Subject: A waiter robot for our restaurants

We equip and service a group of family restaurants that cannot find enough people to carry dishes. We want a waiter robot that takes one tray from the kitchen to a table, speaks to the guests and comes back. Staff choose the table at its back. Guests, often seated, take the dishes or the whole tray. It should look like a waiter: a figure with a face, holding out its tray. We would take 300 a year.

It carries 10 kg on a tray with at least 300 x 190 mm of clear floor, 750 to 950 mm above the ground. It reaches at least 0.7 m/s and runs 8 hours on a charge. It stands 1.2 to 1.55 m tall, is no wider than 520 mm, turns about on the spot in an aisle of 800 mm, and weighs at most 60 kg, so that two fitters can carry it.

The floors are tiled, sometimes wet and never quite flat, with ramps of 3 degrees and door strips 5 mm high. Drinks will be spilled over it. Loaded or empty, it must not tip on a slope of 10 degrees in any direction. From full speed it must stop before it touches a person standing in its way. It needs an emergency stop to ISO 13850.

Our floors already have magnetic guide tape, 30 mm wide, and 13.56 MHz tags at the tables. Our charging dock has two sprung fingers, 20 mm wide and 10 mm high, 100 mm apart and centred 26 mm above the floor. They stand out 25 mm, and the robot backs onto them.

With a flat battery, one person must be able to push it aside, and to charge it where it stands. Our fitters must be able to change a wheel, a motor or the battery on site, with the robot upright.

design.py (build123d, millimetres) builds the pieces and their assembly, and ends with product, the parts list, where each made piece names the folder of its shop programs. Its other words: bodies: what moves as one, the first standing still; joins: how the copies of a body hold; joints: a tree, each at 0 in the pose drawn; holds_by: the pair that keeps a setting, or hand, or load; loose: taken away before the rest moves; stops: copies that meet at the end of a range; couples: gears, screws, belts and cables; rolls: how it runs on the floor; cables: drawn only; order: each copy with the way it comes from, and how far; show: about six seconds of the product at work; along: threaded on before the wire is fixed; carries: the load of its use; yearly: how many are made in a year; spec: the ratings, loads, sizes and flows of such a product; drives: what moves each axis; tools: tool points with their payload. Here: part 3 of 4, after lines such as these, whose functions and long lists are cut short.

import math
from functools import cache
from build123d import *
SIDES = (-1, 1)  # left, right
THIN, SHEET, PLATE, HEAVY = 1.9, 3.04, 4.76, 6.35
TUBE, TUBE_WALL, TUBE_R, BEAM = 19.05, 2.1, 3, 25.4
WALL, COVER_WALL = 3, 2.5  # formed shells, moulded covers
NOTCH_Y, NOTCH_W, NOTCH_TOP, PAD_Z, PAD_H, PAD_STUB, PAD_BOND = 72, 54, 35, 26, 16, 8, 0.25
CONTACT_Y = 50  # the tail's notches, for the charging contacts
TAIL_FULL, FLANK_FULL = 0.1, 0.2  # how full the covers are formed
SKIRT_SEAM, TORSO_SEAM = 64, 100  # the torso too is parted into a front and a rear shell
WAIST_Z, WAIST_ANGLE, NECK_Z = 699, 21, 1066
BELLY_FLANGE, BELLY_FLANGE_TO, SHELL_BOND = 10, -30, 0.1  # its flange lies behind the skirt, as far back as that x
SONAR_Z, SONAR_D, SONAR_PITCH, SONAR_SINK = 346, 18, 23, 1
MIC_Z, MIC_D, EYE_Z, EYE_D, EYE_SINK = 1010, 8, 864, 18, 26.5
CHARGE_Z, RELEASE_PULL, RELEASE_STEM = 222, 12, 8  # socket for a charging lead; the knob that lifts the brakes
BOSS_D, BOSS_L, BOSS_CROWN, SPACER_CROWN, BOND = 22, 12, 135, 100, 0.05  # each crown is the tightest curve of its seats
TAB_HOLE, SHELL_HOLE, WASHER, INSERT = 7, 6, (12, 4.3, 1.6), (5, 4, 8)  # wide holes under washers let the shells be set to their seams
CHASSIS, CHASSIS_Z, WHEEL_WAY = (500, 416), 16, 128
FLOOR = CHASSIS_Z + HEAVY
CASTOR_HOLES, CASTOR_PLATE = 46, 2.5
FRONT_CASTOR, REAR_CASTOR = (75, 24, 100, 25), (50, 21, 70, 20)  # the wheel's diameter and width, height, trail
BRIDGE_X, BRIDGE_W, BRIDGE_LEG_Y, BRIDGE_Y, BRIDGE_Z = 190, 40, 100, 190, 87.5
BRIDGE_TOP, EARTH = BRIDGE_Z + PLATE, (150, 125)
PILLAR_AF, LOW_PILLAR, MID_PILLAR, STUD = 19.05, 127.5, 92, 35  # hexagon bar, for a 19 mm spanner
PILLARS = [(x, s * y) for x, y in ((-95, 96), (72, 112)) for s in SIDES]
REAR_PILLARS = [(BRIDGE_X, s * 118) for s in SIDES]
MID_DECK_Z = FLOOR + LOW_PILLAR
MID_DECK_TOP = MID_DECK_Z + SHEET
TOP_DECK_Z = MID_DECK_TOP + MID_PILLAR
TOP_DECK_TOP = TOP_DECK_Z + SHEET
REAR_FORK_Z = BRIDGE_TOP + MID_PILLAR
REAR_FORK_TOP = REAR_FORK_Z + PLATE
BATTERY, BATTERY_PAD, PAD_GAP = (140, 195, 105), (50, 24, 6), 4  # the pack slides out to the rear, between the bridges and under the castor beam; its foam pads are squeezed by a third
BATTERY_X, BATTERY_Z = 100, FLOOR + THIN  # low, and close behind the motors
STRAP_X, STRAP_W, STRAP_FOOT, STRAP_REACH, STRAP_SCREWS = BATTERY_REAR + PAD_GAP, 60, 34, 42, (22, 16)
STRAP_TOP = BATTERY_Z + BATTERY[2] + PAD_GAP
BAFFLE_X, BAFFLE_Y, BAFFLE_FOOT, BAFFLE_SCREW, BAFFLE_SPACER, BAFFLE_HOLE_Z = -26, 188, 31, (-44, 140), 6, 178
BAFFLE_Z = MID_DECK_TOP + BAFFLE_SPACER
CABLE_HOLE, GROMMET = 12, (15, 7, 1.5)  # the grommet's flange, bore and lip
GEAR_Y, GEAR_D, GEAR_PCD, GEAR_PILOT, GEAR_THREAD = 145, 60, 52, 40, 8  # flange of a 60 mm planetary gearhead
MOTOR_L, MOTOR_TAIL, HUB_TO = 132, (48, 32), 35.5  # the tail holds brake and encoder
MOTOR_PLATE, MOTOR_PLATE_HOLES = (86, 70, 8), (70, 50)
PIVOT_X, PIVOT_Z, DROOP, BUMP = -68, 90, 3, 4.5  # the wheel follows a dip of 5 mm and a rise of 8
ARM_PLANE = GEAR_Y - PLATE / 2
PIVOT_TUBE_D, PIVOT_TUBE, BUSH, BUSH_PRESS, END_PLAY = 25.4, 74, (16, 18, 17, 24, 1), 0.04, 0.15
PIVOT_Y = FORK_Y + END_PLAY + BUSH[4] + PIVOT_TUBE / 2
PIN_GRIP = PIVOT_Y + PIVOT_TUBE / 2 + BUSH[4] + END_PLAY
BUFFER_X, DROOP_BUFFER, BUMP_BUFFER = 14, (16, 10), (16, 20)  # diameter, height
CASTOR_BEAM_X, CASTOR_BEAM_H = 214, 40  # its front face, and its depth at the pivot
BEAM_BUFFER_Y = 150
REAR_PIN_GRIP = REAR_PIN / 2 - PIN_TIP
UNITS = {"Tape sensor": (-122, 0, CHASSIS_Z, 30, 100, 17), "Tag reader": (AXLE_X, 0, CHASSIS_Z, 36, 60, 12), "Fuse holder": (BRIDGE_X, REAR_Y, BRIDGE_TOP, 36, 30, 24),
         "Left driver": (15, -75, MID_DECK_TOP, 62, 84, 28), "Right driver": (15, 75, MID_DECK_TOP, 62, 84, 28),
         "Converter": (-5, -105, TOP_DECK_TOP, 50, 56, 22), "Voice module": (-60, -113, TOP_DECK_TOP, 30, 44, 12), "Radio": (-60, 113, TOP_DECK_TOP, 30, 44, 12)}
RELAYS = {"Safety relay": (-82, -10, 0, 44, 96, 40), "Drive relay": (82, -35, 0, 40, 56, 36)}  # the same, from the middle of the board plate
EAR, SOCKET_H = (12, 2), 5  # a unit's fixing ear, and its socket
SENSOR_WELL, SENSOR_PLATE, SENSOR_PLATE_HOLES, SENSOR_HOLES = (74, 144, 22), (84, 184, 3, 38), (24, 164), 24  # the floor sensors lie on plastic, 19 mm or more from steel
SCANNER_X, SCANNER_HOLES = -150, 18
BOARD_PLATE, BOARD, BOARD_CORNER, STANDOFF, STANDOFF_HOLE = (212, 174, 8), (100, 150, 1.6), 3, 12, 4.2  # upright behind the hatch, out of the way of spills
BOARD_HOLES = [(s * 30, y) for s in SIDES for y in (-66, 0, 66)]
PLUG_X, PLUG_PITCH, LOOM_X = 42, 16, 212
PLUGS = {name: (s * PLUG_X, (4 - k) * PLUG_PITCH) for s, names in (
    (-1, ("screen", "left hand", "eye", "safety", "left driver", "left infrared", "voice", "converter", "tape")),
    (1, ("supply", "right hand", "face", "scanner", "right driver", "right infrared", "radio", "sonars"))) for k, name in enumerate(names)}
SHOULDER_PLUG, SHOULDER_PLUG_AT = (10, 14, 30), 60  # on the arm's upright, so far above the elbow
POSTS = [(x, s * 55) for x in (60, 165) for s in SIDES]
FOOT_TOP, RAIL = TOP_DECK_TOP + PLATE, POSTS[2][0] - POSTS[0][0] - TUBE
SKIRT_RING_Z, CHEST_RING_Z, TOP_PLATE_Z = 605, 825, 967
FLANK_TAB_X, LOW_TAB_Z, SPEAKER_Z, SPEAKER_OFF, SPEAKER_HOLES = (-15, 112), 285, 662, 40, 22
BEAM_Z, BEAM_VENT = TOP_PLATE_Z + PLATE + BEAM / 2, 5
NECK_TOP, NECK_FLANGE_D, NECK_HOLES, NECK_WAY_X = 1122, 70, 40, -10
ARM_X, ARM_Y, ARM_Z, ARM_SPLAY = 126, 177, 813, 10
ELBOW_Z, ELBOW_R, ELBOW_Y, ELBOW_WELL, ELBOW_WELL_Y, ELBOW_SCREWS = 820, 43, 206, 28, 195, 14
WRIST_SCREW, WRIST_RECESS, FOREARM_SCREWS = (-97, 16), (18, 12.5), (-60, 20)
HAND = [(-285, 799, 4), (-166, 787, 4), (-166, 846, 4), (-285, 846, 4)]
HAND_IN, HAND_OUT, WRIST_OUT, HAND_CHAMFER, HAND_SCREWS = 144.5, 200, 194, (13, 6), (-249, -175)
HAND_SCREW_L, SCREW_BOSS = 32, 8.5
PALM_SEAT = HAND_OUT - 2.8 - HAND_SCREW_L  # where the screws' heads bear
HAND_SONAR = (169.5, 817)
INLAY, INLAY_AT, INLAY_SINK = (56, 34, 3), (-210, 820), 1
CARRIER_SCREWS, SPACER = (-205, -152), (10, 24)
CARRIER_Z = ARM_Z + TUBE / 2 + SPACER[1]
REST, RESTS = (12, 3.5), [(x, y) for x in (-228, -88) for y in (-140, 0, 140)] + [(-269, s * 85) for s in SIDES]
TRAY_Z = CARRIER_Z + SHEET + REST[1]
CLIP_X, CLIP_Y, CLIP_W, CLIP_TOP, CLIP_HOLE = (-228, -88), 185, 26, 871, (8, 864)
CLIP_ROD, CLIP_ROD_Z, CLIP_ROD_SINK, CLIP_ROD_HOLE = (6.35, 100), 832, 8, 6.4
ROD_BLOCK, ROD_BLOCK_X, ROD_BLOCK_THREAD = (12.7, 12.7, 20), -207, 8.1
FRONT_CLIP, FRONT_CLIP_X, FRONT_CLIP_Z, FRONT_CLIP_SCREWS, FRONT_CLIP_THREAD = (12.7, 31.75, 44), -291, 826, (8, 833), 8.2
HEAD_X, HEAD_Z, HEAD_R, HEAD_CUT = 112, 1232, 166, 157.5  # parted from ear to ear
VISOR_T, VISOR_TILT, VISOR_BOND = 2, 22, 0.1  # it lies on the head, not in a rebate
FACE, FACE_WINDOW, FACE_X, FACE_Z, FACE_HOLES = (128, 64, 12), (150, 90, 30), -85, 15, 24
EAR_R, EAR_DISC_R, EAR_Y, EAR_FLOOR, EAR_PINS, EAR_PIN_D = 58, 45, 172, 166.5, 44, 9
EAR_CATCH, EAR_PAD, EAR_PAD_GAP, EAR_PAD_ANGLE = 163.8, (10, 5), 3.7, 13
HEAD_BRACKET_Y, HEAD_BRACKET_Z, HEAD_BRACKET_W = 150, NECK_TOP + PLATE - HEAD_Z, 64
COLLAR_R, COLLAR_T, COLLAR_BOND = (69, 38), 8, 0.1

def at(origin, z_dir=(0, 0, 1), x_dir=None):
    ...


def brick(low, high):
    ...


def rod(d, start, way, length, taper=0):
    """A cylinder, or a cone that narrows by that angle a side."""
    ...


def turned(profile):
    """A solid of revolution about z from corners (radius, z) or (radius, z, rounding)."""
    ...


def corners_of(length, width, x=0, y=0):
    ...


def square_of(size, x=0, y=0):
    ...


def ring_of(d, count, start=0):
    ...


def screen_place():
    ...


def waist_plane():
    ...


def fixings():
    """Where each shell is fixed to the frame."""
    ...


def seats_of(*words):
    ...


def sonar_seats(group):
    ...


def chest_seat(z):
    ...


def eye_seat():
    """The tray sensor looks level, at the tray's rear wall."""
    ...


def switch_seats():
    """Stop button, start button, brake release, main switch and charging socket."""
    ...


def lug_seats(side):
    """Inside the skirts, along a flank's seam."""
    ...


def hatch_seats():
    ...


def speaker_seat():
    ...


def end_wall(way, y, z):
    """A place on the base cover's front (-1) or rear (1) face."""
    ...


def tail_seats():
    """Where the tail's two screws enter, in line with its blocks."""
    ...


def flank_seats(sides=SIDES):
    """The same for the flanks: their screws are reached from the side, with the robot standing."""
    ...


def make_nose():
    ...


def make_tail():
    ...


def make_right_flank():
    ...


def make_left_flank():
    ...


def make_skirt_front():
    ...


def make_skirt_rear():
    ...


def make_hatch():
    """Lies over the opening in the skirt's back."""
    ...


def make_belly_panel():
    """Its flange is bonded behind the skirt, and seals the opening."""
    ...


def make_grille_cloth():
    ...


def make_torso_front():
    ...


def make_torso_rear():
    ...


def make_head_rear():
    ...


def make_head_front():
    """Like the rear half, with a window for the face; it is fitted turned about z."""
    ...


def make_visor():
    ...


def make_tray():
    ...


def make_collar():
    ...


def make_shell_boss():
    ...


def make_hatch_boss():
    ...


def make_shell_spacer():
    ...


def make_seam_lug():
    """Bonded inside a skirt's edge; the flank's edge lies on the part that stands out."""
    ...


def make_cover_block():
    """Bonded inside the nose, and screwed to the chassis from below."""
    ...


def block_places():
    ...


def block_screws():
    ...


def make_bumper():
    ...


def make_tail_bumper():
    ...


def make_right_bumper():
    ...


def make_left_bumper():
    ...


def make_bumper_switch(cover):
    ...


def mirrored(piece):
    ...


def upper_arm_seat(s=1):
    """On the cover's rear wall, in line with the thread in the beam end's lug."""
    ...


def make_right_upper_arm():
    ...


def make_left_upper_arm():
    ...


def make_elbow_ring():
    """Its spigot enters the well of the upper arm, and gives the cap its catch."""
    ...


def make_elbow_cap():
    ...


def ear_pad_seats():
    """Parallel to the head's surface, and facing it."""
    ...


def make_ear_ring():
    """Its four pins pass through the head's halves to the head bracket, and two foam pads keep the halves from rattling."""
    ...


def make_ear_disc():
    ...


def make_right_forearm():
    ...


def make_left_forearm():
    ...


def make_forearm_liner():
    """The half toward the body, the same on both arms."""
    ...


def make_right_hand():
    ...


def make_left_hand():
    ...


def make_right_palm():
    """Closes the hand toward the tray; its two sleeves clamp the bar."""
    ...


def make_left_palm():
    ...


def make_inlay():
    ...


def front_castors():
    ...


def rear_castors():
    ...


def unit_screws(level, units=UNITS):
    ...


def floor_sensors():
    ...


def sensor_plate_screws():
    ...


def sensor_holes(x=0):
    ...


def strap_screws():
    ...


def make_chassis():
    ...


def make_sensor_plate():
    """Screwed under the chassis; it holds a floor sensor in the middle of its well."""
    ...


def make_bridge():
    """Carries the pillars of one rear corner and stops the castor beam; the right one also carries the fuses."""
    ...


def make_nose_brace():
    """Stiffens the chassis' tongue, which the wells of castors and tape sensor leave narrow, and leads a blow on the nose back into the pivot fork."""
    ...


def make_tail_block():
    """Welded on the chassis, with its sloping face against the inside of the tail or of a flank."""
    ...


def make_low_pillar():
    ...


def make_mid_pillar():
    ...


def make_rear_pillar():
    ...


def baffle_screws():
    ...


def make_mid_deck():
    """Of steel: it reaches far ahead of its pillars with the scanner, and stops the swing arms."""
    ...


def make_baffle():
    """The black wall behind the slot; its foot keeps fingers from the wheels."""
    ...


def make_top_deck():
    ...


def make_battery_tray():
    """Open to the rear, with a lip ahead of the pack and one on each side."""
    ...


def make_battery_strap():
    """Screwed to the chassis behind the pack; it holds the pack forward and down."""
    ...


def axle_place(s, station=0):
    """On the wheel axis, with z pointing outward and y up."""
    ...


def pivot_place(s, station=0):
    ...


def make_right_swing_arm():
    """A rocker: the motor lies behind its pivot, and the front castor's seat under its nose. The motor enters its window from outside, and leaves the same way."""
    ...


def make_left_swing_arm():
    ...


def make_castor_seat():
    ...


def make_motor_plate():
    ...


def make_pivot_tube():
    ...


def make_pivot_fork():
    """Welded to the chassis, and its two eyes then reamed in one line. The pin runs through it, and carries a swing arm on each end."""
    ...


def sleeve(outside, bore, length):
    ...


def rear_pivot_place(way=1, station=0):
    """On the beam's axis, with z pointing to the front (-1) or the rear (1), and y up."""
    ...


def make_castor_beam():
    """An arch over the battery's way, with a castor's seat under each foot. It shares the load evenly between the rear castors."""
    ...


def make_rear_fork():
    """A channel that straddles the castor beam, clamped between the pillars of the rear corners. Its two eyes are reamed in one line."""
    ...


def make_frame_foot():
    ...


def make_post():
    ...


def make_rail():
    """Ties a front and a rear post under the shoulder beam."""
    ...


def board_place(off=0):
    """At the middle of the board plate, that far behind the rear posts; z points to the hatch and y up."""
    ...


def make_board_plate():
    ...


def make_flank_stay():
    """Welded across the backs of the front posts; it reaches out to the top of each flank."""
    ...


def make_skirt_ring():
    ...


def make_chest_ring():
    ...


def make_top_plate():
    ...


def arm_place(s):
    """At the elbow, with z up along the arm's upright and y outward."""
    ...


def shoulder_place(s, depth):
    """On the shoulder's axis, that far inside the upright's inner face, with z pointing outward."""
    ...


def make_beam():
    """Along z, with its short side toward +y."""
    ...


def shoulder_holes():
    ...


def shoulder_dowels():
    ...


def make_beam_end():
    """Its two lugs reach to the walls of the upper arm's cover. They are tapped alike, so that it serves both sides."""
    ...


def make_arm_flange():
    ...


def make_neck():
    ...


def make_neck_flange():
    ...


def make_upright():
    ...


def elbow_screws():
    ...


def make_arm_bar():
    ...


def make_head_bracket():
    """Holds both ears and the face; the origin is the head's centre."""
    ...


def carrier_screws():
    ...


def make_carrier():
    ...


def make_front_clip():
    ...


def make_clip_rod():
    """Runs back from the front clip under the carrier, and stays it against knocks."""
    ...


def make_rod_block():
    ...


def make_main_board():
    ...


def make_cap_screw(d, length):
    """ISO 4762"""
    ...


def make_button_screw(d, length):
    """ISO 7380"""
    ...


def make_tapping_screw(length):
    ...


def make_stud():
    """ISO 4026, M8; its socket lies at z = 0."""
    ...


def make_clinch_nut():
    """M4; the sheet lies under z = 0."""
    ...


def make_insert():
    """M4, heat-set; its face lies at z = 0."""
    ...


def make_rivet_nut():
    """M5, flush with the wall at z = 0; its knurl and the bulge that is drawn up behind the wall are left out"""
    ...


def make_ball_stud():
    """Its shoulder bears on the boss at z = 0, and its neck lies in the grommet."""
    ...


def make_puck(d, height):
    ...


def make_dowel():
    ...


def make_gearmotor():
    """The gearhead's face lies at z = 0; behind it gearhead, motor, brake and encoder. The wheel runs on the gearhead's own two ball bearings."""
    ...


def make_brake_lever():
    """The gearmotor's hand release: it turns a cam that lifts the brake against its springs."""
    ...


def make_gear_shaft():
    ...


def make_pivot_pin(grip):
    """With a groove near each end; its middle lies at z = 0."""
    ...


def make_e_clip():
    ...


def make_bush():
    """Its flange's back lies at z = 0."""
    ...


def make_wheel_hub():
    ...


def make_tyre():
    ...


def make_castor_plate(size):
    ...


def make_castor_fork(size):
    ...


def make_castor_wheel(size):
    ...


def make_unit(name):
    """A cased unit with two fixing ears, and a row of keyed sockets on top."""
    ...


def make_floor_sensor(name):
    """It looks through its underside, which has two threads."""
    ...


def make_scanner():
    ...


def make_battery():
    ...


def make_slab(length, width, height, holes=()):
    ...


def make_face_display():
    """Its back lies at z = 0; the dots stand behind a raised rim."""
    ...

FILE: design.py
def make_speaker():
    with BuildPart() as speaker:
        add(make_slab(66, 66, 24, [(0, s * SPEAKER_HOLES / 2) for s in SIDES]))
        add(turned([(0, 16), (10, 16), (29, 24), (0, 24)]), mode=Mode.SUBTRACT)
    return speaker.part


def make_sonar():
    """The shell's surface lies at z = 0."""
    with BuildPart() as sonar:
        add([brick((-22, -10.5, -14.6), (22, 10.5, -13)), brick((-6, 5.5, -20), (6, 10.5, -14))])
        for s in SIDES:
            add(rod(SONAR_D - 0.2, (s * SONAR_PITCH / 2, 0, -13), (0, 0, 1), 13 - SONAR_SINK))
            add(rod(SONAR_D - 3, (s * SONAR_PITCH / 2, 0, -SONAR_SINK), (0, 0, -1), 1), mode=Mode.SUBTRACT)
    return sonar.part


def make_pad():
    with BuildPart() as pad:
        add(make_slab(NOTCH_W - 3, PAD_H, 4))
        add(rod(PAD_STUB - 0.2, (0, 0, 0), (0, 0, -1), WALL + PAD_BOND))
    return pad.part


def make_screen():
    with BuildPart() as screen:
        add(make_slab(114, 184, 5))
        add(brick((-48, -80, -22), (48, 80, 0)))
        add(brick((-85.9 / 2, -154.1 / 2, 4.5), (85.9 / 2, 154.1 / 2, 5)), mode=Mode.SUBTRACT)  # active area of a 7 inch panel
    return screen.part


def make_switch(kind):
    head = {"stop": [(9, 3), (9, 11), (20, 12), (20, 20, 6), (0, 22)], "start": [(10, 3), (10, 4.5), (0, 4.5)], "main": [(10, 3), (9, 16, 2), (0, 16)],
            "socket": [(9.5, 3), (9.5, -12), (8, -12), (8, 2), (0, 2)], "release": [(RELEASE_STEM / 2 + 0.05, 3), (RELEASE_STEM / 2 + 0.05, -40), (0, -40)]}[kind]
    with BuildPart() as switch:
        add(turned([(0, -45), (10, -45), (10, -14), (11, -14), (11, 0), (14.5, 0), (14.5, 3), *head]))
    return switch.part


def make_release_knob():
    """Pulled out, it draws both Bowden cables; a quarter turn locks it there"""
    with BuildPart() as knob:
        add(turned([(0, -39.9), (RELEASE_STEM / 2, -39.9), (RELEASE_STEM / 2, 3.1), (7, 3.1), (7, 13), (16, 15), (16, 23, 4), (0, 24)]))
    return knob.part


def make_buffer_plug():
    """Pushed through a clip from the tray's side, where z = 0 lies."""
    hole = CLIP_HOLE[0] / 2
    with BuildPart() as plug:
        add(turned([(0, -2), (5.5, -2), (5.5, 0), (hole, 0), (hole, SHEET), (hole + 0.7, SHEET), (hole - 0.5, SHEET + 1.2), (0, SHEET + 1.2)]))
    return plug.part


def make_grommet(grip):
    """Its flange bears at z = 0, and the panel lies below."""
    flange, bore, hole, lip = GROMMET[0] / 2, GROMMET[1] / 2, CABLE_HOLE / 2, GROMMET[2]
    with BuildPart() as grommet:
        add(turned([(bore, lip), (bore, -grip - lip), (hole - 0.5, -grip - lip), (hole + 0.7, -grip - 0.3), (hole + 0.7, -grip), (hole, -grip), (hole, 0), (flange, 0), (flange, lip, 1)]))
    return grommet.part


# ---------------------------------------------------------------- Assembly

UP, DOWN = (0, 0, 1), (0, 0, -1)


def level(points, z, way=UP):
    return [at((x, y, z), way, (1, 0, 0)) for x, y in points]


def on(seats, off=0, way=1):
    """Places on tangent planes, that far outside them; way -1 turns them to face inward."""
    return [s.location * Pos(0, 0, off) * Rot(90 - 90 * way, 0, 0) for s in seats]


def all_castors():
    """Where each stands, its size, and the name of its pieces."""
    return {f"{end} {side}": (x, y, size, name) for end, places, size, name in (("front", front_castors(), FRONT_CASTOR, "Front castor"), ("rear", rear_castors(), REAR_CASTOR, "Castor"))
            for side, (x, y) in zip(("left", "right"), places)}


def pivot_places():
    """The three pivots that the base stands on."""
    return [*[pivot_place(s) for s in SIDES], rear_pivot_place()]


def unit_place(name):
    return Pos(*UNITS[name][:3]) if name in UNITS else board_place(THIN) * Pos(*RELAYS[name][:3])


def shoulder_plug_place(s):
    return arm_place(s) * Pos(-s * (TUBE + SHOULDER_PLUG[0]) / 2, 0, SHOULDER_PLUG_AT)


def head_place(s=0):
    """The head's centre, or there with z pointing to an ear."""
    return at((HEAD_X, 0, HEAD_Z), (0, s, 0), (-s, 0, 0)) if s else Pos(HEAD_X, 0, HEAD_Z)

def sideways(x, y, z, s, way=1):
    """On the arm of that side, with z pointing outward (1) or toward the body (-1)."""
    return at((x, s * y, z), (0, s * way, 0), (-s * way, 0, 0))


def rivet_nut_places(s):
    """Two on the bar's outer wall, two on its inner wall, and two on top."""
    return [*[sideways(x, ARM_Y + TUBE / 2, ARM_Z, s) for x in elbow_screws()], *[sideways(x, ARM_Y - TUBE / 2, ARM_Z, s, -1) for x in FOREARM_SCREWS],
            *level([(x, s * ARM_Y) for x in CARRIER_SCREWS], ARM_Z + TUBE / 2)]


def hand_sonar_seats():
    return [Plane((HAND[0][0], s * HAND_SONAR[0], HAND_SONAR[1]), x_dir=(0, -1, 0), z_dir=(-1, 0, 0)) for s in SIDES]


def all_sonar_seats():
    return [*sonar_seats("front"), *sonar_seats("flank"), *sonar_seats("rear"), *hand_sonar_seats()]


def face_place():
    return at((HEAD_X + FACE_X, 0, HEAD_Z + FACE_Z), (-1, 0, 0), (0, -1, 0))


def speaker_place():
    return speaker_seat().offset(-SPEAKER_OFF).location


def tab_thickness(name):
    return {"skirt front low": SHEET, "skirt rear low": SHEET, "torso front high": PLATE}.get(name, THIN)


def behind_tabs(names, more=0):
    return [place for name in names for place in on(fixings()[name], -BOND - BOSS_L - tab_thickness(name) - more, -1)]


def block_place(seat):
    """Behind the wall, at the seat of a screw."""
    inward = -Vector(seat.z_dir.X, seat.z_dir.Y).normalized()
    return at(seat.origin - seat.z_dir * (WALL + BOND), inward, Vector(DOWN).cross(inward))


PEGGED = ("flank fore", "flank aft", "flank high")
BOSSED = ("skirt front low", "skirt front high", "torso front low", "torso front high")
CLINCHED = {"skirt rear low": "Top deck-1", "skirt rear high": "Skirt ring-1", "torso rear low": "Chest ring-1"}

if __name__ == "__main__":
    cap, button, tapping = make_cap_screw, make_button_screw, make_tapping_screw
    visor_axis = (-math.cos(math.radians(VISOR_TILT)), 0, math.sin(math.radians(VISOR_TILT)))
    bridge, tail_block, low_pillar, mid_pillar, rear_pillar = make_bridge(), make_tail_block(), make_low_pillar(), make_mid_pillar(), make_rear_pillar()
    pivot_tube, motor_plate, castor_seat, sensor_plate, hatch_boss = make_pivot_tube(), make_motor_plate(), make_castor_seat(), make_sensor_plate(), make_hatch_boss()
    block, boss, shell_spacer, post, beam_end, flange, upright, bar = (
        make_cover_block(), make_shell_boss(), make_shell_spacer(), make_post(), make_beam_end(), make_arm_flange(), make_upright(), make_arm_bar())
    liner, inlay, elbow_ring, elbow_cap, ear_ring, ear_disc = make_forearm_liner(), make_inlay(), make_elbow_ring(), make_elbow_cap(), make_ear_ring(), make_ear_disc()
    seam_lug, flank_switch, sonar, pad, driver = make_seam_lug(), make_bumper_switch("flank"), make_sonar(), make_pad(), make_unit("Left driver")
    clinch_nut, rivet_nut, washer, foam = make_clinch_nut(), make_rivet_nut(), sleeve(*WASHER), make_slab(*BATTERY_PAD)
    assembly = Compound(children=[
        Location() * make_chassis(),  # Chassis-1
        *[Pos(BRIDGE_X, 0) * Rot(0, 0, 90 - 90 * s) * bridge for s in SIDES],  # Bridge
        *[block_place(s) * tail_block for s in tail_seats()],  # Tail block
        *[block_place(s) * tail_block for s in flank_seats()],  # Flank block
        Location() * make_battery_tray(),  # Battery tray-1
        Pos(*EARTH, FLOOR) * button(5, 6),  # Earth screw-1
        *[place * make_castor_plate(REAR_CASTOR) for place in level(rear_castors(), 0)],  # Castor plate
        *[place * make_castor_fork(REAR_CASTOR) for place in level(rear_castors(), 0)],  # Castor fork
        *[at((x + REAR_CASTOR[3], y, REAR_CASTOR[0] / 2), (0, 1, 0)) * make_castor_wheel(REAR_CASTOR) for x, y in rear_castors()],  # Castor wheel
        *[place * make_castor_plate(FRONT_CASTOR) for place in level(front_castors(), 0)],  # Front castor plate
        *[place * make_castor_fork(FRONT_CASTOR) for place in level(front_castors(), 0)],  # Front castor fork
        *[at((x + FRONT_CASTOR[3], y, FRONT_CASTOR[0] / 2), (0, 1, 0)) * make_castor_wheel(FRONT_CASTOR) for x, y in front_castors()],  # Front castor wheel
        *[place * button(5, 8) for x, y, size, _ in all_castors().values() for place in level(square_of(CASTOR_HOLES, x, y), size[2] - CASTOR_PLATE, DOWN)],  # Castor screw
        *[place * castor_seat for place in level(front_castors(), FRONT_CASTOR[2]) + level(rear_castors(), REAR_CASTOR[2])],  # Castor seat
        Location() * make_castor_beam(),  # Castor beam-1
        *[Pos(BRIDGE_X, s * BEAM_BUFFER_Y, REAR_CASTOR[2] + PLATE) * make_puck(*DROOP_BUFFER) for s in SIDES],  # Beam buffer
        Pos(BRIDGE_X, 0) * make_rear_fork(),  # Rear fork-1
        Pos(PIVOT_X, 0) * make_pivot_fork(),  # Pivot fork-1
        Location() * make_nose_brace(),  # Nose brace-1
        *[Pos(BUFFER_X, s * ARM_PLANE, FLOOR) * make_puck(*DROOP_BUFFER) for s in SIDES],  # Droop buffer
        *[Pos(BUFFER_X, s * ARM_PLANE, MID_DECK_Z - BUMP_BUFFER[1]) * make_puck(*BUMP_BUFFER) for s in SIDES],  # Bump buffer
        Location() * make_left_swing_arm(),  # Left swing arm-1
        Location() * make_right_swing_arm(),  # Right swing arm-1
        *[place * pivot_tube for place in pivot_places()],  # Pivot tube
        *[place * Pos(0, 0, k * PIVOT_TUBE / 2) * Rot(90 - 90 * k, 0, 0) * make_bush() for place in pivot_places() for k in SIDES],  # Bush
        pivot_place(1, -PIVOT_Y) * make_pivot_pin(PIN_GRIP),  # Pivot pin-1
        *[pivot_place(s, PIN_GRIP - PIVOT_Y + 0.02) * make_e_clip() for s in SIDES],  # Pin clip
        rear_pivot_place() * make_pivot_pin(REAR_PIN_GRIP),  # Rear pivot pin-1
        *[rear_pivot_place(way, REAR_PIN_GRIP + 0.02) * make_e_clip() for way in SIDES],  # Rear pin clip
        *[axle_place(s) * motor_plate for s in SIDES],  # Motor plate
        *[axle_place(s) * make_gearmotor() for s in SIDES],  # Gearmotor
        *[axle_place(s) * make_gear_shaft() for s in SIDES],  # Gear shaft
        *[axle_place(s) * make_brake_lever() for s in SIDES],  # Brake lever
        *[axle_place(s, PLATE) * Pos(x, y) * button(5, 12) for s in SIDES for x, y in ring_of(GEAR_PCD, 4, 45)],  # Gear screw
        *[axle_place(s, PLATE) * Pos(x, y) * button(5, 10) for s in SIDES for x, y in corners_of(*MOTOR_PLATE_HOLES)],  # Motor screw
        *[axle_place(s) * make_wheel_hub() for s in SIDES],  # Wheel hub
        *[axle_place(s) * make_tyre() for s in SIDES],  # Tyre
        *[axle_place(s, HUB_TO) * sleeve(20, 5.3, 2) for s in SIDES],  # Wheel washer
        *[axle_place(s, HUB_TO + 2) * button(5, 12) for s in SIDES],  # Wheel screw
        *[place * low_pillar for place in level(PILLARS, FLOOR)],  # Low pillar
        *[place * mid_pillar for place in level(PILLARS, MID_DECK_TOP) + level(REAR_PILLARS, BRIDGE_TOP)],  # Mid pillar
        *[place * rear_pillar for place in level(REAR_PILLARS, REAR_FORK_TOP)],  # Rear pillar
        *[place * make_stud() for points, z in ((PILLARS, MID_DECK_Z + SHEET / 2), (REAR_PILLARS, REAR_FORK_Z + PLATE / 2)) for place in level(points, z + STUD / 2)],  # Pillar stud
        *[place * button(8, 20) for place in level(PILLARS, CHASSIS_Z, DOWN) + level(REAR_PILLARS, BRIDGE_Z, DOWN) + level(PILLARS[:2], TOP_DECK_TOP)],  # Pillar screw
        Pos(BATTERY_X, 0, BATTERY_Z) * make_battery(),  # Battery-1
        at((STRAP_X, 0, BATTERY_Z + 30), (-1, 0, 0), (0, 1, 0)) * foam,  # Battery pad-1
        at((STRAP_X - STRAP_REACH + 14, 0, STRAP_TOP), DOWN, (0, 1, 0)) * foam,  # Battery pad-2
        Location() * make_battery_strap(),  # Battery strap-1
        *[place * button(5, 8) for place in level(strap_screws(), FLOOR + SHEET)],  # Strap screw
        Location() * make_mid_deck(),  # Mid deck-1
        Location() * make_baffle(),  # Baffle-1
        *[place * sleeve(10, 4.3, BAFFLE_SPACER) for place in level(baffle_screws(), MID_DECK_TOP)],  # Baffle spacer
        *[place * button(4, 14) for place in level(baffle_screws(), BAFFLE_Z + THIN)],  # Baffle screw
        at((BAFFLE_X, 0, BAFFLE_HOLE_Z), (1, 0, 0)) * make_grommet(THIN),  # Baffle grommet-1
        Pos(SCANNER_X, 0, MID_DECK_TOP) * make_scanner(),  # Scanner-1
        *[at((SCANNER_X, s * SCANNER_HOLES, MID_DECK_Z), DOWN) * button(4, 10) for s in SIDES],  # Scanner screw
        Location() * make_top_deck(),  # Top deck-1
        *[place * sensor_plate for place in level(floor_sensors(), CHASSIS_Z - SENSOR_PLATE[2])],  # Sensor plate
        unit_place("Tape sensor") * make_floor_sensor("Tape sensor"),  # Tape sensor-1
        unit_place("Tag reader") * make_floor_sensor("Tag reader"),  # Tag reader-1
        *[place * button(4, 8) for x, _ in floor_sensors() for place in level(sensor_holes(x), CHASSIS_Z - SENSOR_PLATE[2], DOWN)],  # Sensor screw
        *[place * button(4, 8) for place in level(sensor_plate_screws(), CHASSIS_Z - SENSOR_PLATE[2], DOWN)],  # Sensor plate screw
        *[unit_place(name) * driver for name in ("Left driver", "Right driver")],  # Driver
        unit_place("Converter") * make_unit("Converter"),  # Converter-1
        unit_place("Fuse holder") * make_unit("Fuse holder"),  # Fuse holder-1
        unit_place("Voice module") * make_unit("Voice module"),  # Voice module-1
        unit_place("Radio") * make_unit("Radio"),  # Radio-1
        *[place * button(4, 6) for place in level(unit_screws(BRIDGE_TOP), BRIDGE_TOP + EAR[1])],  # Fuse screw
        *[place * button(4, 8) for z in (MID_DECK_TOP, TOP_DECK_TOP) for place in level(unit_screws(z), z + EAR[1])],  # Unit screw
        *[place * clinch_nut for place in level(unit_screws(MID_DECK_TOP) + baffle_screws(), MID_DECK_Z, DOWN) + level(unit_screws(TOP_DECK_TOP), TOP_DECK_Z, DOWN)],  # Deck nut
        *[place * clinch_nut for place in behind_tabs(CLINCHED)],  # Tab nut
        Location() * make_nose(),  # Nose-1
        Location() * make_tail(),  # Tail-1
        Location() * make_left_flank(),  # Left flank-1
        Location() * make_right_flank(),  # Right flank-1
        *[place * block for place in block_places()],  # Cover block
        *[place * tapping(16) for place in level(block_screws(), CHASSIS_Z, DOWN)],  # Block screw
        *[place * button(4, 12) for place in on(tail_seats(), TAIL_FULL)],  # Tail screw
        *[place * button(4, 12) for place in on(flank_seats(), FLANK_FULL)],  # Flank screw
        Location() * make_tail_bumper(),  # Tail bumper-1
        Location() * make_bumper(),  # Bumper-1
        Location() * make_left_bumper(),  # Left bumper-1
        Location() * make_right_bumper(),  # Right bumper-1
        Location() * make_bumper_switch("nose"),  # Bumper switch-1
        Location() * make_bumper_switch("tail"),  # Tail switch-1
        Location() * mirrored(flank_switch),  # Left switch-1
        Location() * flank_switch,  # Right switch-1
        *[end_wall(-1, s * NOTCH_Y, PAD_Z).offset(PAD_BOND).location * pad for s in SIDES],  # Infrared sensor
        *[end_wall(1, s * CONTACT_Y, PAD_Z).offset(PAD_BOND).location * pad for s in SIDES],  # Charging contact
        Location() * make_frame_foot(),  # Frame foot-1
        *[place * post for place in level(POSTS, FOOT_TOP)],  # Post
        board_place() * make_board_plate(),  # Board plate-1
        *[board_place() * Pos(x, y) * sleeve(STANDOFF_HOLE, 3, STANDOFF) for x, y in BOARD_HOLES],  # Standoff
        board_place(STANDOFF) * make_main_board(),  # Main board-1
        *[board_place(STANDOFF + BOARD[2]) * Pos(x, y) * button(3, 8) for x, y in BOARD_HOLES],  # Board screw
        unit_place("Safety relay") * make_unit("Safety relay"),  # Safety relay-1
        unit_place("Drive relay") * make_unit("Drive relay"),  # Drive relay-1
        *[board_place() * place * clinch_nut for place in level(unit_screws(0, RELAYS), 0, DOWN)],  # Relay nut
        *[board_place(THIN + EAR[1]) * Pos(x, y) * button(4, 8) for x, y in unit_screws(0, RELAYS)],  # Relay screw
        Location() * make_flank_stay(),  # Flank stay-1
        Location() * make_skirt_ring(),  # Skirt ring-1
        Location() * make_chest_ring(),  # Chest ring-1
        *[at((x + TUBE / 2, y, TOP_PLATE_Z - TUBE / 2), (1, 0, 0), (0, -1, 0)) * make_rail() for x, y in POSTS[:2]],  # Rail
        Location() * make_top_plate(),  # Top plate-1
        at((ARM_X, 0, BEAM_Z), (0, 1, 0), (-1, 0, 0)) * make_beam(),  # Beam-1
        *[shoulder_place(s, PLATE + HEAVY) * beam_end for s in SIDES],  # Beam end
        *[shoulder_place(s, PLATE + HEAVY) * Pos(x, y) * make_dowel() for s in SIDES for x, y in shoulder_dowels()],  # Dowel
        Pos(ARM_X, 0, BEAM_Z + BEAM / 2) * make_neck(),  # Neck-1
        Pos(HEAD_X, 0, NECK_TOP) * make_neck_flange(),  # Neck flange-1
        *[place * cap(8, 20) for place in level(PILLARS[2:] + REAR_PILLARS, FOOT_TOP)],  # Frame screw
        speaker_place() * make_speaker(),  # Speaker-1
        *[speaker_place() * at((0, s * SPEAKER_HOLES / 2, -THIN), DOWN) * button(4, 8) for s in SIDES],  # Speaker screw
        Location() * make_skirt_front(),  # Skirt front-1
        Location() * make_skirt_rear(),  # Skirt rear-1
        *[place * seam_lug for s in SIDES for place in on(lug_seats(s), -BOND)],  # Seam lug
        Location() * make_hatch(),  # Hatch-1
        *[place * hatch_boss for place in on(hatch_seats(), -BOND)],  # Hatch boss
        *[place * make_insert() for place in on(hatch_seats(), -BOND - BOSS_L, -1)],  # Hatch insert
        *[place * button(4, 16) for place in on(hatch_seats(), 2 * WALL + SHELL_BOND)],  # Hatch screw
        Location() * make_belly_panel(),  # Belly panel-1
        Location() * make_grille_cloth(),  # Grille cloth-1
        Location() * make_torso_front(),  # Torso front-1
        Location() * make_torso_rear(),  # Torso rear-1
        *[place * boss for name in BOSSED + PEGGED for place in on(fixings()[name], -BOND)],  # Shell boss
        *[place * make_ball_stud() for place in on(seats_of("flank"), -BOND - BOSS_L, -1)],  # Ball stud
        *[place * make_grommet(SHEET) for place in on(seats_of("flank"), -BOND - BOSS_L - GROMMET[2])],  # Stud grommet
        *[place * washer for place in behind_tabs(BOSSED)],  # Boss washer
        *[place * tapping(13) for place in behind_tabs(BOSSED[:-1], WASHER[2])],  # Boss screw
        *[place * tapping(16) for place in behind_tabs(BOSSED[-1:], WASHER[2])],  # Long boss screw
        *[place * shell_spacer for place in on(seats_of("skirt rear", "torso rear"), -BOND)],  # Shell spacer
        *[place * washer for place in on(seats_of("skirt rear", "torso rear"), WALL)],  # Shell washer
        *[place * button(4, 25) for place in on(seats_of("skirt rear", "torso rear"), WALL + WASHER[2])],  # Shell screw
        *[place * sonar for place in on(all_sonar_seats())],  # Sonar
        chest_seat(MIC_Z).offset(-8.3).location * make_puck(MIC_D - 0.2, 8),  # Microphone-1
        eye_seat().offset(-EYE_SINK).location * make_puck(EYE_D - 0.2, 30),  # Tray sensor-1
        screen_place() * make_screen(),  # Screen-1
        switch_seats()[0].location * make_switch("stop"),  # Stop button-1
        switch_seats()[1].location * make_switch("start"),  # Start button-1
        switch_seats()[2].location * make_switch("release"),  # Release sleeve-1
        switch_seats()[2].location * make_release_knob(),  # Release knob-1
        switch_seats()[3].location * make_switch("main"),  # Main switch-1
        switch_seats()[4].offset(FLANK_FULL).location * make_switch("socket"),  # Charging socket-1
        *[place * sleeve(28, 22, 5) for place in on(switch_seats(), -WALL - 0.3, -1)],  # Switch nut
        Pos(HEAD_X, 0, NECK_Z + COLLAR_BOND) * make_collar(),  # Collar-1
        head_place() * make_head_bracket(),  # Head bracket-1
        *[place * button(5, 8) for place in level(square_of(NECK_HOLES, HEAD_X), NECK_TOP + PLATE + THIN)],  # Neck screw
        Pos(HEAD_X + NECK_WAY_X, 0, NECK_TOP + PLATE + THIN) * make_grommet(PLATE + THIN),  # Neck grommet-1
        face_place() * make_face_display(),  # Face-1
        *[face_place() * place * button(4, 8) for place in level(square_of(FACE_HOLES), -THIN, DOWN)],  # Face screw
        head_place() * Rot(0, 0, 180) * make_head_front(),  # Head front-1
        head_place() * make_head_rear(),  # Head rear-1
        at((HEAD_X, 0, HEAD_Z), visor_axis, (visor_axis[2], 0, -visor_axis[0])) * make_visor(),  # Visor-1
        *[head_place(s) * ear_ring for s in SIDES],  # Ear ring
        *[head_place(s) * place * make_puck(*EAR_PAD) for s in SIDES for place in on(ear_pad_seats(), EAR_PAD_GAP - EAR_PAD[1])],  # Ear pad
        *[head_place(s) * place * clinch_nut for s in SIDES for place in level(square_of(EAR_PINS), HEAD_BRACKET_Y - THIN, DOWN)],  # Ear nut
        *[head_place(s) * Pos(x, y, EAR_FLOOR + 2) * button(4, 25) for s in SIDES for x, y in square_of(EAR_PINS)],  # Ear screw
        *[head_place(s) * Pos(0, 0, EAR_Y - 1) * ear_disc for s in SIDES],  # Ear disc
        *[Pos(0, s * ARM_Y, ARM_Z) * bar for s in SIDES],  # Arm bar
        *[place * rivet_nut for s in SIDES for place in rivet_nut_places(s)],  # Rivet nut
        *[arm_place(s) * upright for s in SIDES],  # Upright
        *[shoulder_place(s, PLATE) * flange for s in SIDES],  # Arm flange
        *[shoulder_plug_place(s) * make_slab(*SHOULDER_PLUG) for s in SIDES],  # Shoulder plug
        *[shoulder_place(s, 0) * Pos(x, y) * cap(6, 12) for s in SIDES for x, y in shoulder_holes()],  # Shoulder screw
        *[Pos(0, s * ARM_Y, ARM_Z) * Rot(90 + 90 * s, 0, 0) * liner for s in SIDES],  # Forearm liner
        *[sideways(x, ARM_Y - TUBE / 2 - COVER_WALL, ARM_Z, s, -1) * button(5, 16) for s in SIDES for x in FOREARM_SCREWS],  # Liner screw
        Pos(0, -ARM_Y, ARM_Z) * make_left_forearm(),  # Left forearm-1
        Pos(0, ARM_Y, ARM_Z) * make_right_forearm(),  # Right forearm-1
        *[sideways(WRIST_SCREW[0], ARM_Y + WRIST_RECESS[1], ARM_Z - WRIST_SCREW[1], s) * sleeve(16, 4.3, 1.2) for s in SIDES],  # Wrist washer
        *[sideways(WRIST_SCREW[0], ARM_Y + WRIST_RECESS[1] + 1.2, ARM_Z - WRIST_SCREW[1], s) * tapping(25) for s in SIDES],  # Wrist screw
        Location() * make_left_hand(),  # Left hand-1
        Location() * make_right_hand(),  # Right hand-1
        Location() * make_left_palm(),  # Left palm-1
        Location() * make_right_palm(),  # Right palm-1
        *[sideways(x, PALM_SEAT, ARM_Z, s, -1) * tapping(HAND_SCREW_L) for s in SIDES for x in HAND_SCREWS],  # Hand screw
        *[sideways(INLAY_AT[0], HAND_OUT - INLAY_SINK, INLAY_AT[1], s) * inlay for s in SIDES],  # Inlay
        *[sideways(INLAY_AT[0], HAND_OUT - COVER_WALL, INLAY_AT[1], s, -1) * make_slab(40, 24, 3) for s in SIDES],  # Touch key
        Location() * make_left_upper_arm(),  # Left upper arm-1
        Location() * make_right_upper_arm(),  # Right upper arm-1
        *[sideways(x, ELBOW_WELL_Y, ARM_Z, s) * button(5, 20) for s in SIDES for x in elbow_screws()],  # Elbow screw
        *[upper_arm_seat(s).location * washer for s in SIDES],  # Upper arm washer
        *[upper_arm_seat(s).offset(WASHER[2]).location * button(4, 10) for s in SIDES],  # Upper arm screw
        *[sideways(ARM_X, ELBOW_Y, ELBOW_Z, s) * elbow_ring for s in SIDES],  # Elbow ring
        *[sideways(ARM_X, ELBOW_Y + 2, ELBOW_Z, s) * elbow_cap for s in SIDES],  # Elbow cap
        *[place * sleeve(SPACER[0], 5.3, SPACER[1]) for place in level(carrier_screws(), CARRIER_Z - SPACER[1])],  # Carrier spacer
        Location() * make_carrier(),  # Carrier-1
        *[place * button(5, 40) for place in level(carrier_screws(), CARRIER_Z + SHEET)],  # Carrier screw
        Pos(FRONT_CLIP_X, 0, FRONT_CLIP_Z) * make_front_clip(),  # Front clip-1
        *[at((FRONT_CLIP_X + SHEET, s * FRONT_CLIP_SCREWS[0], FRONT_CLIP_SCREWS[1]), (1, 0, 0)) * button(4, 10) for s in SIDES],  # Clip screw
        at((FRONT_CLIP_X - CLIP_ROD_SINK, 0, CLIP_ROD_Z), (1, 0, 0)) * make_clip_rod(),  # Clip rod-1
        Pos(ROD_BLOCK_X, 0, CARRIER_Z) * make_rod_block(),  # Rod block-1
        Pos(ROD_BLOCK_X, 0, CARRIER_Z + SHEET) * button(4, 10),  # Rod screw-1
        *[sideways(x, CLIP_Y, CLIP_HOLE[1], s) * make_buffer_plug() for s in SIDES for x in CLIP_X],  # Clip buffer
        *[place * make_puck(*REST) for place in level(RESTS, CARRIER_Z + SHEET)],  # Tray rest
        Pos(0, 0, TRAY_Z) * make_tray(),  # Tray-1
    ])


# ---------------------------------------------------------------- The product

def copies(name, first, last=None):
    return [f"{name}-{k}" for k in range(first, (last or first) + 1)]


def of_side(name, k, each=1):
    """The copies of a piece on the left (1) or right (2) side."""
    return copies(name, each * (k - 1) + 1, each * k)


def put(names, way=UP, travel=60):
    return {"put": [names] if isinstance(names, str) else names, "from": list(way), "travel": travel}


def fitted(name, steps, way=UP, travel=300):
    """A group that is built on the bench, and then put in."""
    return [{"group": name, "steps": steps}, put("@" + name, way, travel)]


def radially(name, first, seats, way, travel=40):
    return [put(f"{name}-{first + k}", s.z_dir * way, travel) for k, s in enumerate(seats)]


def boss_steps(name, *groups):
    return [step for g in groups for step in radially(name, 1 + 2 * (BOSSED + PEGGED).index(g), fixings()[g], -1)]


def boss_fixing_steps(*groups):
    return [*boss_steps("Boss washer", *groups), *boss_steps("Boss screw", *groups)]


def lugs_of(end):
    """The lugs of the front or the rear skirt, each with its seat."""
    return [(f"Seam lug-{k}", on) for k, on in enumerate(lug_seats(-1) + lug_seats(1), 1) if (on.origin.X < SKIRT_SEAM) == (end == "front")]


def lug_steps(end):
    return [put(name, -on.z_dir, 40) for name, on in lugs_of(end)]


def rear_fixing_steps(first, shell_name):
    return [step for name in ("Shell washer", "Shell screw") for step in radially(name, first, seats_of(shell_name), 1)]


def switch_steps(k, *names):
    out = switch_seats()[k - 1].z_dir
    return [put([f"{name}-1" for name in names], out), put(f"Switch nut-{k}", -out)]


def castor_parts(name, k):
    return [f"{name} {part}-{k}" for part in ("plate", "fork", "wheel")]


def swing_arm_steps(k, s):
    out, inward, side, one = (0, s, 0), (0, -s, 0), ("Left", "Right")[k - 1], lambda name: f"{name}-{k}"
    return fitted(f"{side} swing", [{"put": [f"{side} swing arm-1"]}, put(one("Pivot tube"), inward, 90), put(one("Castor seat"), DOWN), put(f"Bush-{2 * k - 1}", inward), put(f"Bush-{2 * k}", out),
                                    put(castor_parts("Front castor", k), DOWN, 120), put(of_side("Castor screw", k, 4), DOWN, 120)], UP, 200)

def castor_beam_steps():
    """The beam comes in low from the rear, with its seats under the bridges, and rises into the fork."""
    front, rear = (-1, 0, 0), (1, 0, 0)
    beam = [{"put": ["Castor beam-1"]}, put("Pivot tube-3", front, 90), put(copies("Castor seat", 3, 4), DOWN), put("Bush-5", front), put("Bush-6", rear),
            *[put(castor_parts("Castor", k), DOWN, 100) for k in (1, 2)], put(copies("Castor screw", 9, 16), DOWN, 100), put(copies("Beam buffer", 1, 2))]
    return [put("Rear fork-1"), put(copies("Rear pillar", 1, 2), UP, 100), {"group": "castor beam", "steps": beam}, {"put": ["@castor beam"], "path": [[0, 0, -CASTOR_BEAM_H], [150, 0, 0]]},
            put("Rear pivot pin-1", rear, 120), put(copies("Rear pin clip", 1, 2))]


def flank_steps(k, s):
    """A flank goes on last, and comes off first: two screws through its bumper, and a pull. Wheel and motor then lie open."""
    out, side, seats = (0, s, 0), ("Left", "Right")[k - 1], [fixings()[name][k - 1] for name in PEGGED]
    return [*fitted(f"{side} flank", [{"put": [f"{side} flank-1"]}, *boss_steps("Shell boss", *PEGGED)[k - 1::2], *[put(f"Ball stud-{k + 2 * n}", -on.z_dir) for n, on in enumerate(seats)],
                                      put(f"Sonar-{3 + k}", -sonar_seats("flank")[k - 1].z_dir), put(f"{side} switch-1", out), put(f"{side} bumper-1", out)], out, 100),
            *radially("Flank screw", 2 * k - 1, flank_seats([s]), 1)]


def drive_steps(k, s):
    """Motor and wheel go in from the side, with the decks in place."""
    out, one = (0, s, 0), lambda name: f"{name}-{k}"
    motor = [{"put": [one("Gearmotor"), one("Gear shaft"), one("Brake lever")]}, put(one("Motor plate"), out), put(of_side("Gear screw", k, 4), out)]
    return [*fitted(f"motor {k}", motor, out, 220), put(of_side("Motor screw", k, 4), out, 80),
            put([one("Wheel hub"), one("Tyre")], out, 80), put(one("Wheel washer"), out), put(one("Wheel screw"), out)]


def arm_steps(k, s):
    out, inward, side, one = (0, s, 0), (0, -s, 0), ("Left", "Right")[k - 1], lambda name: f"{name}-{k}"
    shoulder = Plane(shoulder_place(s, 0)).z_dir
    hand = [{"put": [f"{side} hand-1"]}, put(one("Inlay"), out), put(one("Touch key"), inward, 80), {"put": [f"Sonar-{8 + k}"], "path": [[13, 0, 0], [0, -s * 70, 0]]}]
    return [*fitted(f"{side} arm", [
        {"put": [one("Arm bar")]}, put(one("Upright")), put(one("Arm flange"), -shoulder), put(one("Shoulder plug"), (-1, 0, 0)),
        *[put(of_side("Rivet nut", k, 6)[2 * n:2 * n + 2], way) for n, way in enumerate((out, inward, UP))], put(one("Forearm liner"), inward), put(of_side("Liner screw", k, 2), inward),
        put(f"{side} forearm-1", out), put(one("Wrist washer"), out), put(one("Wrist screw"), out), *fitted(f"{side} hand", hand, out, 80),
        put(f"{side} palm-1", inward), put(of_side("Hand screw", k, 2), inward)], shoulder, 200),
        put(of_side("Shoulder screw", k, 4), shoulder, 100), put(f"{side} upper arm-1", out, 150), put(of_side("Elbow screw", k, 2), out),
        put(one("Upper arm washer"), (1, 0, 0)), put(one("Upper arm screw"), (1, 0, 0)), put(one("Elbow ring"), out), put(one("Elbow cap"), out)]


def assembly_order():
    front, rear, slant = (-1, 0, 0), (1, 0, 0), -waist_plane().x_dir
    frame = [{"put": ["Frame foot-1"]}, put(copies("Post", 1, 4)), put("Board plate-1", rear), put("Flank stay-1", UP, 600), put("Skirt ring-1", UP, 450), put("Chest ring-1", UP, 250),
             put(copies("Rail", 1, 2)), put("Top plate-1"), put("Beam-1"), put("Beam end-1", (0, -1, 0)), put("Beam end-2", (0, 1, 0)), put("Neck-1"), put("Neck flange-1"),
             *radially("Tab nut", 3, fixings()["skirt rear high"] + fixings()["torso rear low"], -1, 12),  # after welding and coating
             put(copies("Standoff", 1, 6) + copies("Relay nut", 1, 4), front, 30), *radially("Stud grommet", 5, fixings()["flank high"], 1, 20),
             *[put(of_side("Dowel", k, 2), Plane(shoulder_place(s, 0)).z_dir) for k, s in enumerate(SIDES, 1)]]
    return [
        {"put": ["Chassis-1"]}, put(copies("Bridge", 1, 2)), put([*copies("Tail block", 1, 2), *copies("Flank block", 1, 4), "Pivot fork-1", "Battery tray-1"], UP, 100), put("Nose brace-1", UP, 100), put("Earth screw-1"),
        put(copies("Droop buffer", 1, 2), UP, 100), put("Fuse holder-1"), put(copies("Fuse screw", 1, 2)),
        *[step for k, name in enumerate(("Tape sensor", "Tag reader"), 1) for step in fitted(name.lower(), [
            {"put": [f"{name}-1"]}, put(f"Sensor plate-{k}", DOWN), put(of_side("Sensor screw", k, 2), DOWN)], DOWN, 60)], put(copies("Sensor plate screw", 1, 8), DOWN),
        *swing_arm_steps(1, -1), *swing_arm_steps(2, 1), put("Pivot pin-1", (0, 1, 0), 370), put(copies("Pin clip", 1, 2)),
        put(copies("Low pillar", 1, 4) + copies("Mid pillar", 5, 6), UP, 200), put(copies("Pillar screw", 1, 6), DOWN, 100), put(copies("Pillar stud", 1, 6), UP, 150), *castor_beam_steps(),
        *fitted("mid deck", [{"put": ["Mid deck-1"]}, put(copies("Deck nut", 1, 6) + copies("Bump buffer", 1, 2), DOWN), put(["Scanner-1", *copies("Driver", 1, 2)], UP, 100),
                             put(copies("Unit screw", 1, 4), UP, 120), put(copies("Scanner screw", 1, 2), DOWN)], UP, 150),
        put(copies("Mid pillar", 1, 4), UP, 120),
        put(copies("Baffle spacer", 1, 2)), put("Baffle-1", UP, 100), put(copies("Baffle screw", 1, 2), UP, 120), put("Baffle grommet-1", rear, 20),
        *fitted("top deck", [{"put": ["Top deck-1"]}, put(copies("Deck nut", 7, 12), DOWN), *radially("Tab nut", 1, fixings()["skirt rear low"], -1, 12),
                             *radially("Stud grommet", 1, seats_of("flank fore", "flank aft"), 1, 20), put(["Converter-1", "Voice module-1", "Radio-1"]), put(copies("Unit screw", 5, 10))], UP, 100),
        put(copies("Pillar screw", 7, 8)), *drive_steps(1, -1), *drive_steps(2, 1),
        *fitted("nose", [{"put": ["Nose-1"]}, put(copies("Cover block", 1, 2), rear, 200), put("Cover block-3", (0, 1, 0)), put("Cover block-4", (0, -1, 0)),
                         put("Bumper switch-1", front, 200), put("Bumper-1", front, 200), put(copies("Infrared sensor", 1, 2), end_wall(-1, 0, 0).z_dir)], front, 200),
        put(copies("Block screw", 1, 4), DOWN),
        *fitted("frame", frame, UP, 300), *[{"put": [f"Frame screw-{k}"], "path": [[0, 0, 290], [0, 250 * s, 0]]} for k, s in enumerate(2 * SIDES, 1)],
        put(["Main board-1", "Safety relay-1", "Drive relay-1"], rear), put(copies("Board screw", 1, 6) + copies("Relay screw", 1, 4), rear),
        put("Speaker-1", speaker_seat().z_dir), put(copies("Speaker screw", 1, 2), -speaker_seat().z_dir, 25),
        *fitted("skirt front", [{"put": ["Skirt front-1"]}, put("Belly panel-1", rear, 220), put("Grille cloth-1", rear, 220), *lug_steps("front"),
                                *boss_steps("Shell boss", "skirt front low", "skirt front high"), *radially("Sonar", 1, sonar_seats("front"), -1)], (-1, 0, 0.3), 350),
        *boss_fixing_steps("skirt front low", "skirt front high"),
        *fitted("skirt rear", [{"put": ["Skirt rear-1"]}, *lug_steps("rear"),
                               *radially("Shell spacer", 1, seats_of("skirt rear"), -1), *radially("Sonar", 6, sonar_seats("rear"), -1),
                               *radially("Hatch boss", 1, hatch_seats(), -1), *radially("Hatch insert", 1, hatch_seats(), -1),
                               *switch_steps(3, "Release sleeve", "Release knob"), *switch_steps(4, "Main switch"), *switch_steps(5, "Charging socket")], rear, 250),
        *rear_fixing_steps(1, "skirt rear"),
        *fitted("torso front", [{"put": ["Torso front-1"]}, *boss_steps("Shell boss", "torso front low", "torso front high"),
                                put("Microphone-1", -chest_seat(MIC_Z).z_dir), put("Tray sensor-1", rear)], slant, 300),
        *boss_fixing_steps("torso front low"), *boss_steps("Boss washer", "torso front high"), *radially("Long boss screw", 1, fixings()["torso front high"], -1),
        *fitted("torso rear", [{"put": ["Torso rear-1"]}, *radially("Shell spacer", 5, seats_of("torso rear"), -1), put("Screen-1", Plane(screen_place()).z_dir),
                               *switch_steps(1, "Stop button"), *switch_steps(2, "Start button")], rear, 250),
        *rear_fixing_steps(5, "torso rear"), put("Collar-1", UP, 100),
        *fitted("face", [{"put": ["Head bracket-1"]}, *[put(of_side("Ear nut", k, 4), (0, -s, 0), 12) for k, s in enumerate(SIDES, 1)],
                         put("Face-1", front), put(copies("Face screw", 1, 4), rear)], UP, 60), put(copies("Neck screw", 1, 4), UP, 200), put("Neck grommet-1", UP, 200),
        *fitted("head front", [{"put": ["Head front-1"]}, put("Visor-1", (-1, 0, 0.4), 200)], front, 200), put("Head rear-1", rear, 200),
        *[step for k, s in enumerate(SIDES, 1) for step in (
            put(of_side("Ear pad", k, 2), (0, s, 0)), put(f"Ear ring-{k}", (0, s, 0)), put(of_side("Ear screw", k, 4), (0, s, 0)), put(f"Ear disc-{k}", (0, s, 0)))],
        *arm_steps(1, -1), *arm_steps(2, 1), put(copies("Carrier spacer", 1, 4)),
        *fitted("carrier", [{"put": ["Carrier-1"]}, put("Front clip-1", front), put(copies("Clip screw", 1, 2), rear),
                            put("Rod block-1", DOWN), put("Rod screw-1"), put("Clip rod-1", rear, 120), put(copies("Clip buffer", 1, 2), (0, 1, 0)),
                            put(copies("Clip buffer", 3, 4), (0, -1, 0)), put(copies("Tray rest", 1, len(RESTS)))], UP, 60),
        put(copies("Carrier screw", 1, 4), UP, 80),
        put("Battery-1", rear, 220), *fitted("strap", [{"put": ["Battery strap-1"]}, put("Battery pad-1", front), put("Battery pad-2", DOWN, 30)], rear, 100), put(copies("Strap screw", 1, 2), UP, 30),
        *fitted("tail", [{"put": ["Tail-1"]}, put("Tail switch-1", rear, 80), put("Tail bumper-1", rear, 80), put(copies("Charging contact", 1, 2), end_wall(1, 0, 0).z_dir)], rear, 100),
        *radially("Tail screw", 1, tail_seats(), 1), *flank_steps(1, -1), *flank_steps(2, 1), put("Hatch-1", rear), *radially("Hatch screw", 1, hatch_seats(), 1), put("Tray-1")]


def all_joins():
    pairs = lambda kind, host, names: [[name, host, kind] for name in names]
    shells = [*["Skirt front-1"] * 4, *["Torso front-1"] * 4, *["Left flank-1", "Right flank-1"] * 3]
    sonars = [*["Skirt front-1"] * 3, "Left flank-1", "Right flank-1", *["Skirt rear-1"] * 3, "Left hand-1", "Right hand-1"]
    # Welds are MIG fillets, laid in jigs. Bosses, spacers, blocks, lugs and the belly panel are bonded with a methacrylate adhesive that fills their gaps of 0.05 to 1 mm,
    # while a jig holds them in the shell. The rest takes acrylic adhesive or tape; buffers, pads, safety edges and the grille's cloth are self-adhesive.
    # The caps of ears and elbows hold by some 40 N, and are meant to come off to a pull: screws lie under them.
    # The screws of wheels, motors, castors, pillars and shoulders go in with medium thread locker.
    joins = [
        *pairs("weld", "Chassis-1", copies("Bridge", 1, 2) + copies("Tail block", 1, 2) + copies("Flank block", 1, 4) + ["Pivot fork-1", "Nose brace-1", "Battery tray-1"]), ["Nose brace-1", "Pivot fork-1", "weld"],
        *pairs("weld", "Castor beam-1", ["Pivot tube-3", *copies("Castor seat", 3, 4)]), *pairs("press", "Pivot tube-3", copies("Bush", 5, 6)),
        *pairs("snap", "Rear pivot pin-1", copies("Rear pin clip", 1, 2)), *[[f"Beam buffer-{k}", f"Castor seat-{k + 2}", "glue"] for k in (1, 2)],
        *pairs("weld", "Flank stay-1", copies("Post", 1, 2)), *pairs("snap", "Top deck-1", copies("Stud grommet", 1, 4)), *pairs("snap", "Flank stay-1", copies("Stud grommet", 5, 6)),
        *[[f"Ball stud-{k}", f"Stud grommet-{k}", "snap"] for k in range(1, 7)],
        *pairs("weld", "Board plate-1", copies("Post", 3, 4)), *pairs("press", "Board plate-1", copies("Standoff", 1, 6) + copies("Relay nut", 1, 4)),
        *[join for k in (1, 2) for join in pairs("weld", f"Rail-{k}", [f"Post-{k}", f"Post-{k + 2}", "Top plate-1"])],
        *[join for plate in ("Frame foot-1", "Skirt ring-1", "Chest ring-1", "Top plate-1") for join in pairs("weld", plate, copies("Post", 1, 4))],
        *pairs("weld", "Beam-1", ["Top plate-1", "Neck-1", *copies("Beam end", 1, 2)]), ["Neck flange-1", "Neck-1", "weld"],
        *pairs("glue", "Chassis-1", copies("Droop buffer", 1, 2)), *pairs("glue", "Mid deck-1", copies("Bump buffer", 1, 2)), *pairs("glue", "Battery strap-1", copies("Battery pad", 1, 2)),
        *pairs("press", "Mid deck-1", copies("Deck nut", 1, 6)), *pairs("press", "Top deck-1", copies("Deck nut", 7, 12)),
        *[join for k, host in enumerate(CLINCHED.values(), 1) for join in pairs("press", host, of_side("Tab nut", k, 2))], *pairs("press", "Head bracket-1", copies("Ear nut", 1, 8)),
        ["Baffle grommet-1", "Baffle-1", "snap"], ["Neck grommet-1", "Neck flange-1", "snap"],
        *pairs("glue", "Nose-1", ["Bumper-1", "Bumper switch-1", *copies("Cover block", 1, 4), *copies("Infrared sensor", 1, 2)]),
        *pairs("glue", "Tail-1", ["Tail bumper-1", "Tail switch-1", *copies("Charging contact", 1, 2)]),
        *pairs("glue", "Belly panel-1", ["Skirt front-1", "Grille cloth-1"]), ["Clip rod-1", "Front clip-1", "glue"], ["Clip rod-1", "Rod block-1", "glue"],
        *[[f"Hatch insert-{k}", f"Hatch boss-{k}", "press"] for k in range(1, 5)], *[[name, f"Skirt {end}-1", "glue"] for end in ("front", "rear") for name, _ in lugs_of(end)],
        *[[f"Shell boss-{k}", host, "glue"] for k, host in enumerate(shells, 1)], *[[f"Sonar-{k}", host, "glue"] for k, host in enumerate(sonars, 1)],
        *pairs("glue", "Skirt rear-1", copies("Shell spacer", 1, 4) + copies("Hatch boss", 1, 4)), *pairs("glue", "Torso rear-1", [*copies("Shell spacer", 5, 8), "Screen-1"]),
        *pairs("glue", "Torso front-1", ["Microphone-1", "Tray sensor-1", "Collar-1"]), *pairs("glue", "Head front-1", ["Visor-1", "Ear pad-1", "Ear pad-4"]),
        *pairs("glue", "Head rear-1", copies("Ear pad", 2, 3)),
        *pairs("snap", "Carrier-1", copies("Clip buffer", 1, 4)), *pairs("glue", "Carrier-1", copies("Tray rest", 1, len(RESTS)))]
    for k, side in enumerate(("Left", "Right"), 1):
        joins += [*pairs("weld", f"{side} swing arm-1", [f"Pivot tube-{k}", f"Castor seat-{k}"]), *pairs("press", f"Pivot tube-{k}", of_side("Bush", k, 2)), [f"Pin clip-{k}", "Pivot pin-1", "snap"],
                  *pairs("glue", f"{side} flank-1", [f"{side} bumper-1", f"{side} switch-1"]),
                  *pairs("weld", f"Upright-{k}", [f"Arm bar-{k}", f"Arm flange-{k}"]), *pairs("press", f"Beam end-{k}", of_side("Dowel", k, 2)),
                  *pairs("glue", f"{side} hand-1", [f"Inlay-{k}", f"Touch key-{k}"]), [f"Shoulder plug-{k}", f"Upright-{k}", "glue"],
                  *pairs("crimp", f"Arm bar-{k}", of_side("Rivet nut", k, 6)),  # each is upset behind the tube's wall by a setting tool
                  [f"Elbow ring-{k}", f"{side} upper arm-1", "glue"], [f"Elbow cap-{k}", f"Elbow ring-{k}", "snap"], [f"Ear disc-{k}", f"Ear ring-{k}", "snap"]]
    return joins


def cable(d, *points, finish="black rubber", start_on="base"):
    """A cable through corner points, bent at a radius of a little over three diameters; start_on carries its start and its first bend."""
    points = [Vector(p) for p in points]
    ways = [(b - a).normalized() for a, b in zip(points, points[1:])]
    through = [[start_on, points[0], ways[0]]]
    for k, (p, a, b) in enumerate(zip(points[1:], ways, ways[1:])):
        back, body = max(3.3 * d * math.tan(math.radians(a.get_angle(b)) / 2), 2), "base" if k else start_on
        through += [[body, p - a * back, a], [body, p + b * back, b]]
    return {"d": d, "finish": finish, "through": through + [["base", points[-1], ways[-1]]]}


def plug(name, x=LOOM_X):
    """From a socket of the main board straight out to that x."""
    start = (board_place(STANDOFF + BOARD[2]) * Pos(*PLUGS[name])).position
    return [start, (x, start.Y, start.Z)]


def loom(name, lane, z):
    """From a socket along the board's face to a lane, from where it runs forward between the posts at that height."""
    return [*plug(name), (LOOM_X, lane, z)]


def terminal(name, x, shift, row=0):
    """From that x forward into a relay's socket."""
    end = (unit_place(name) * Pos(shift, row, RELAYS[name][5] + SOCKET_H)).position
    return [(x, end.Y, end.Z), end]
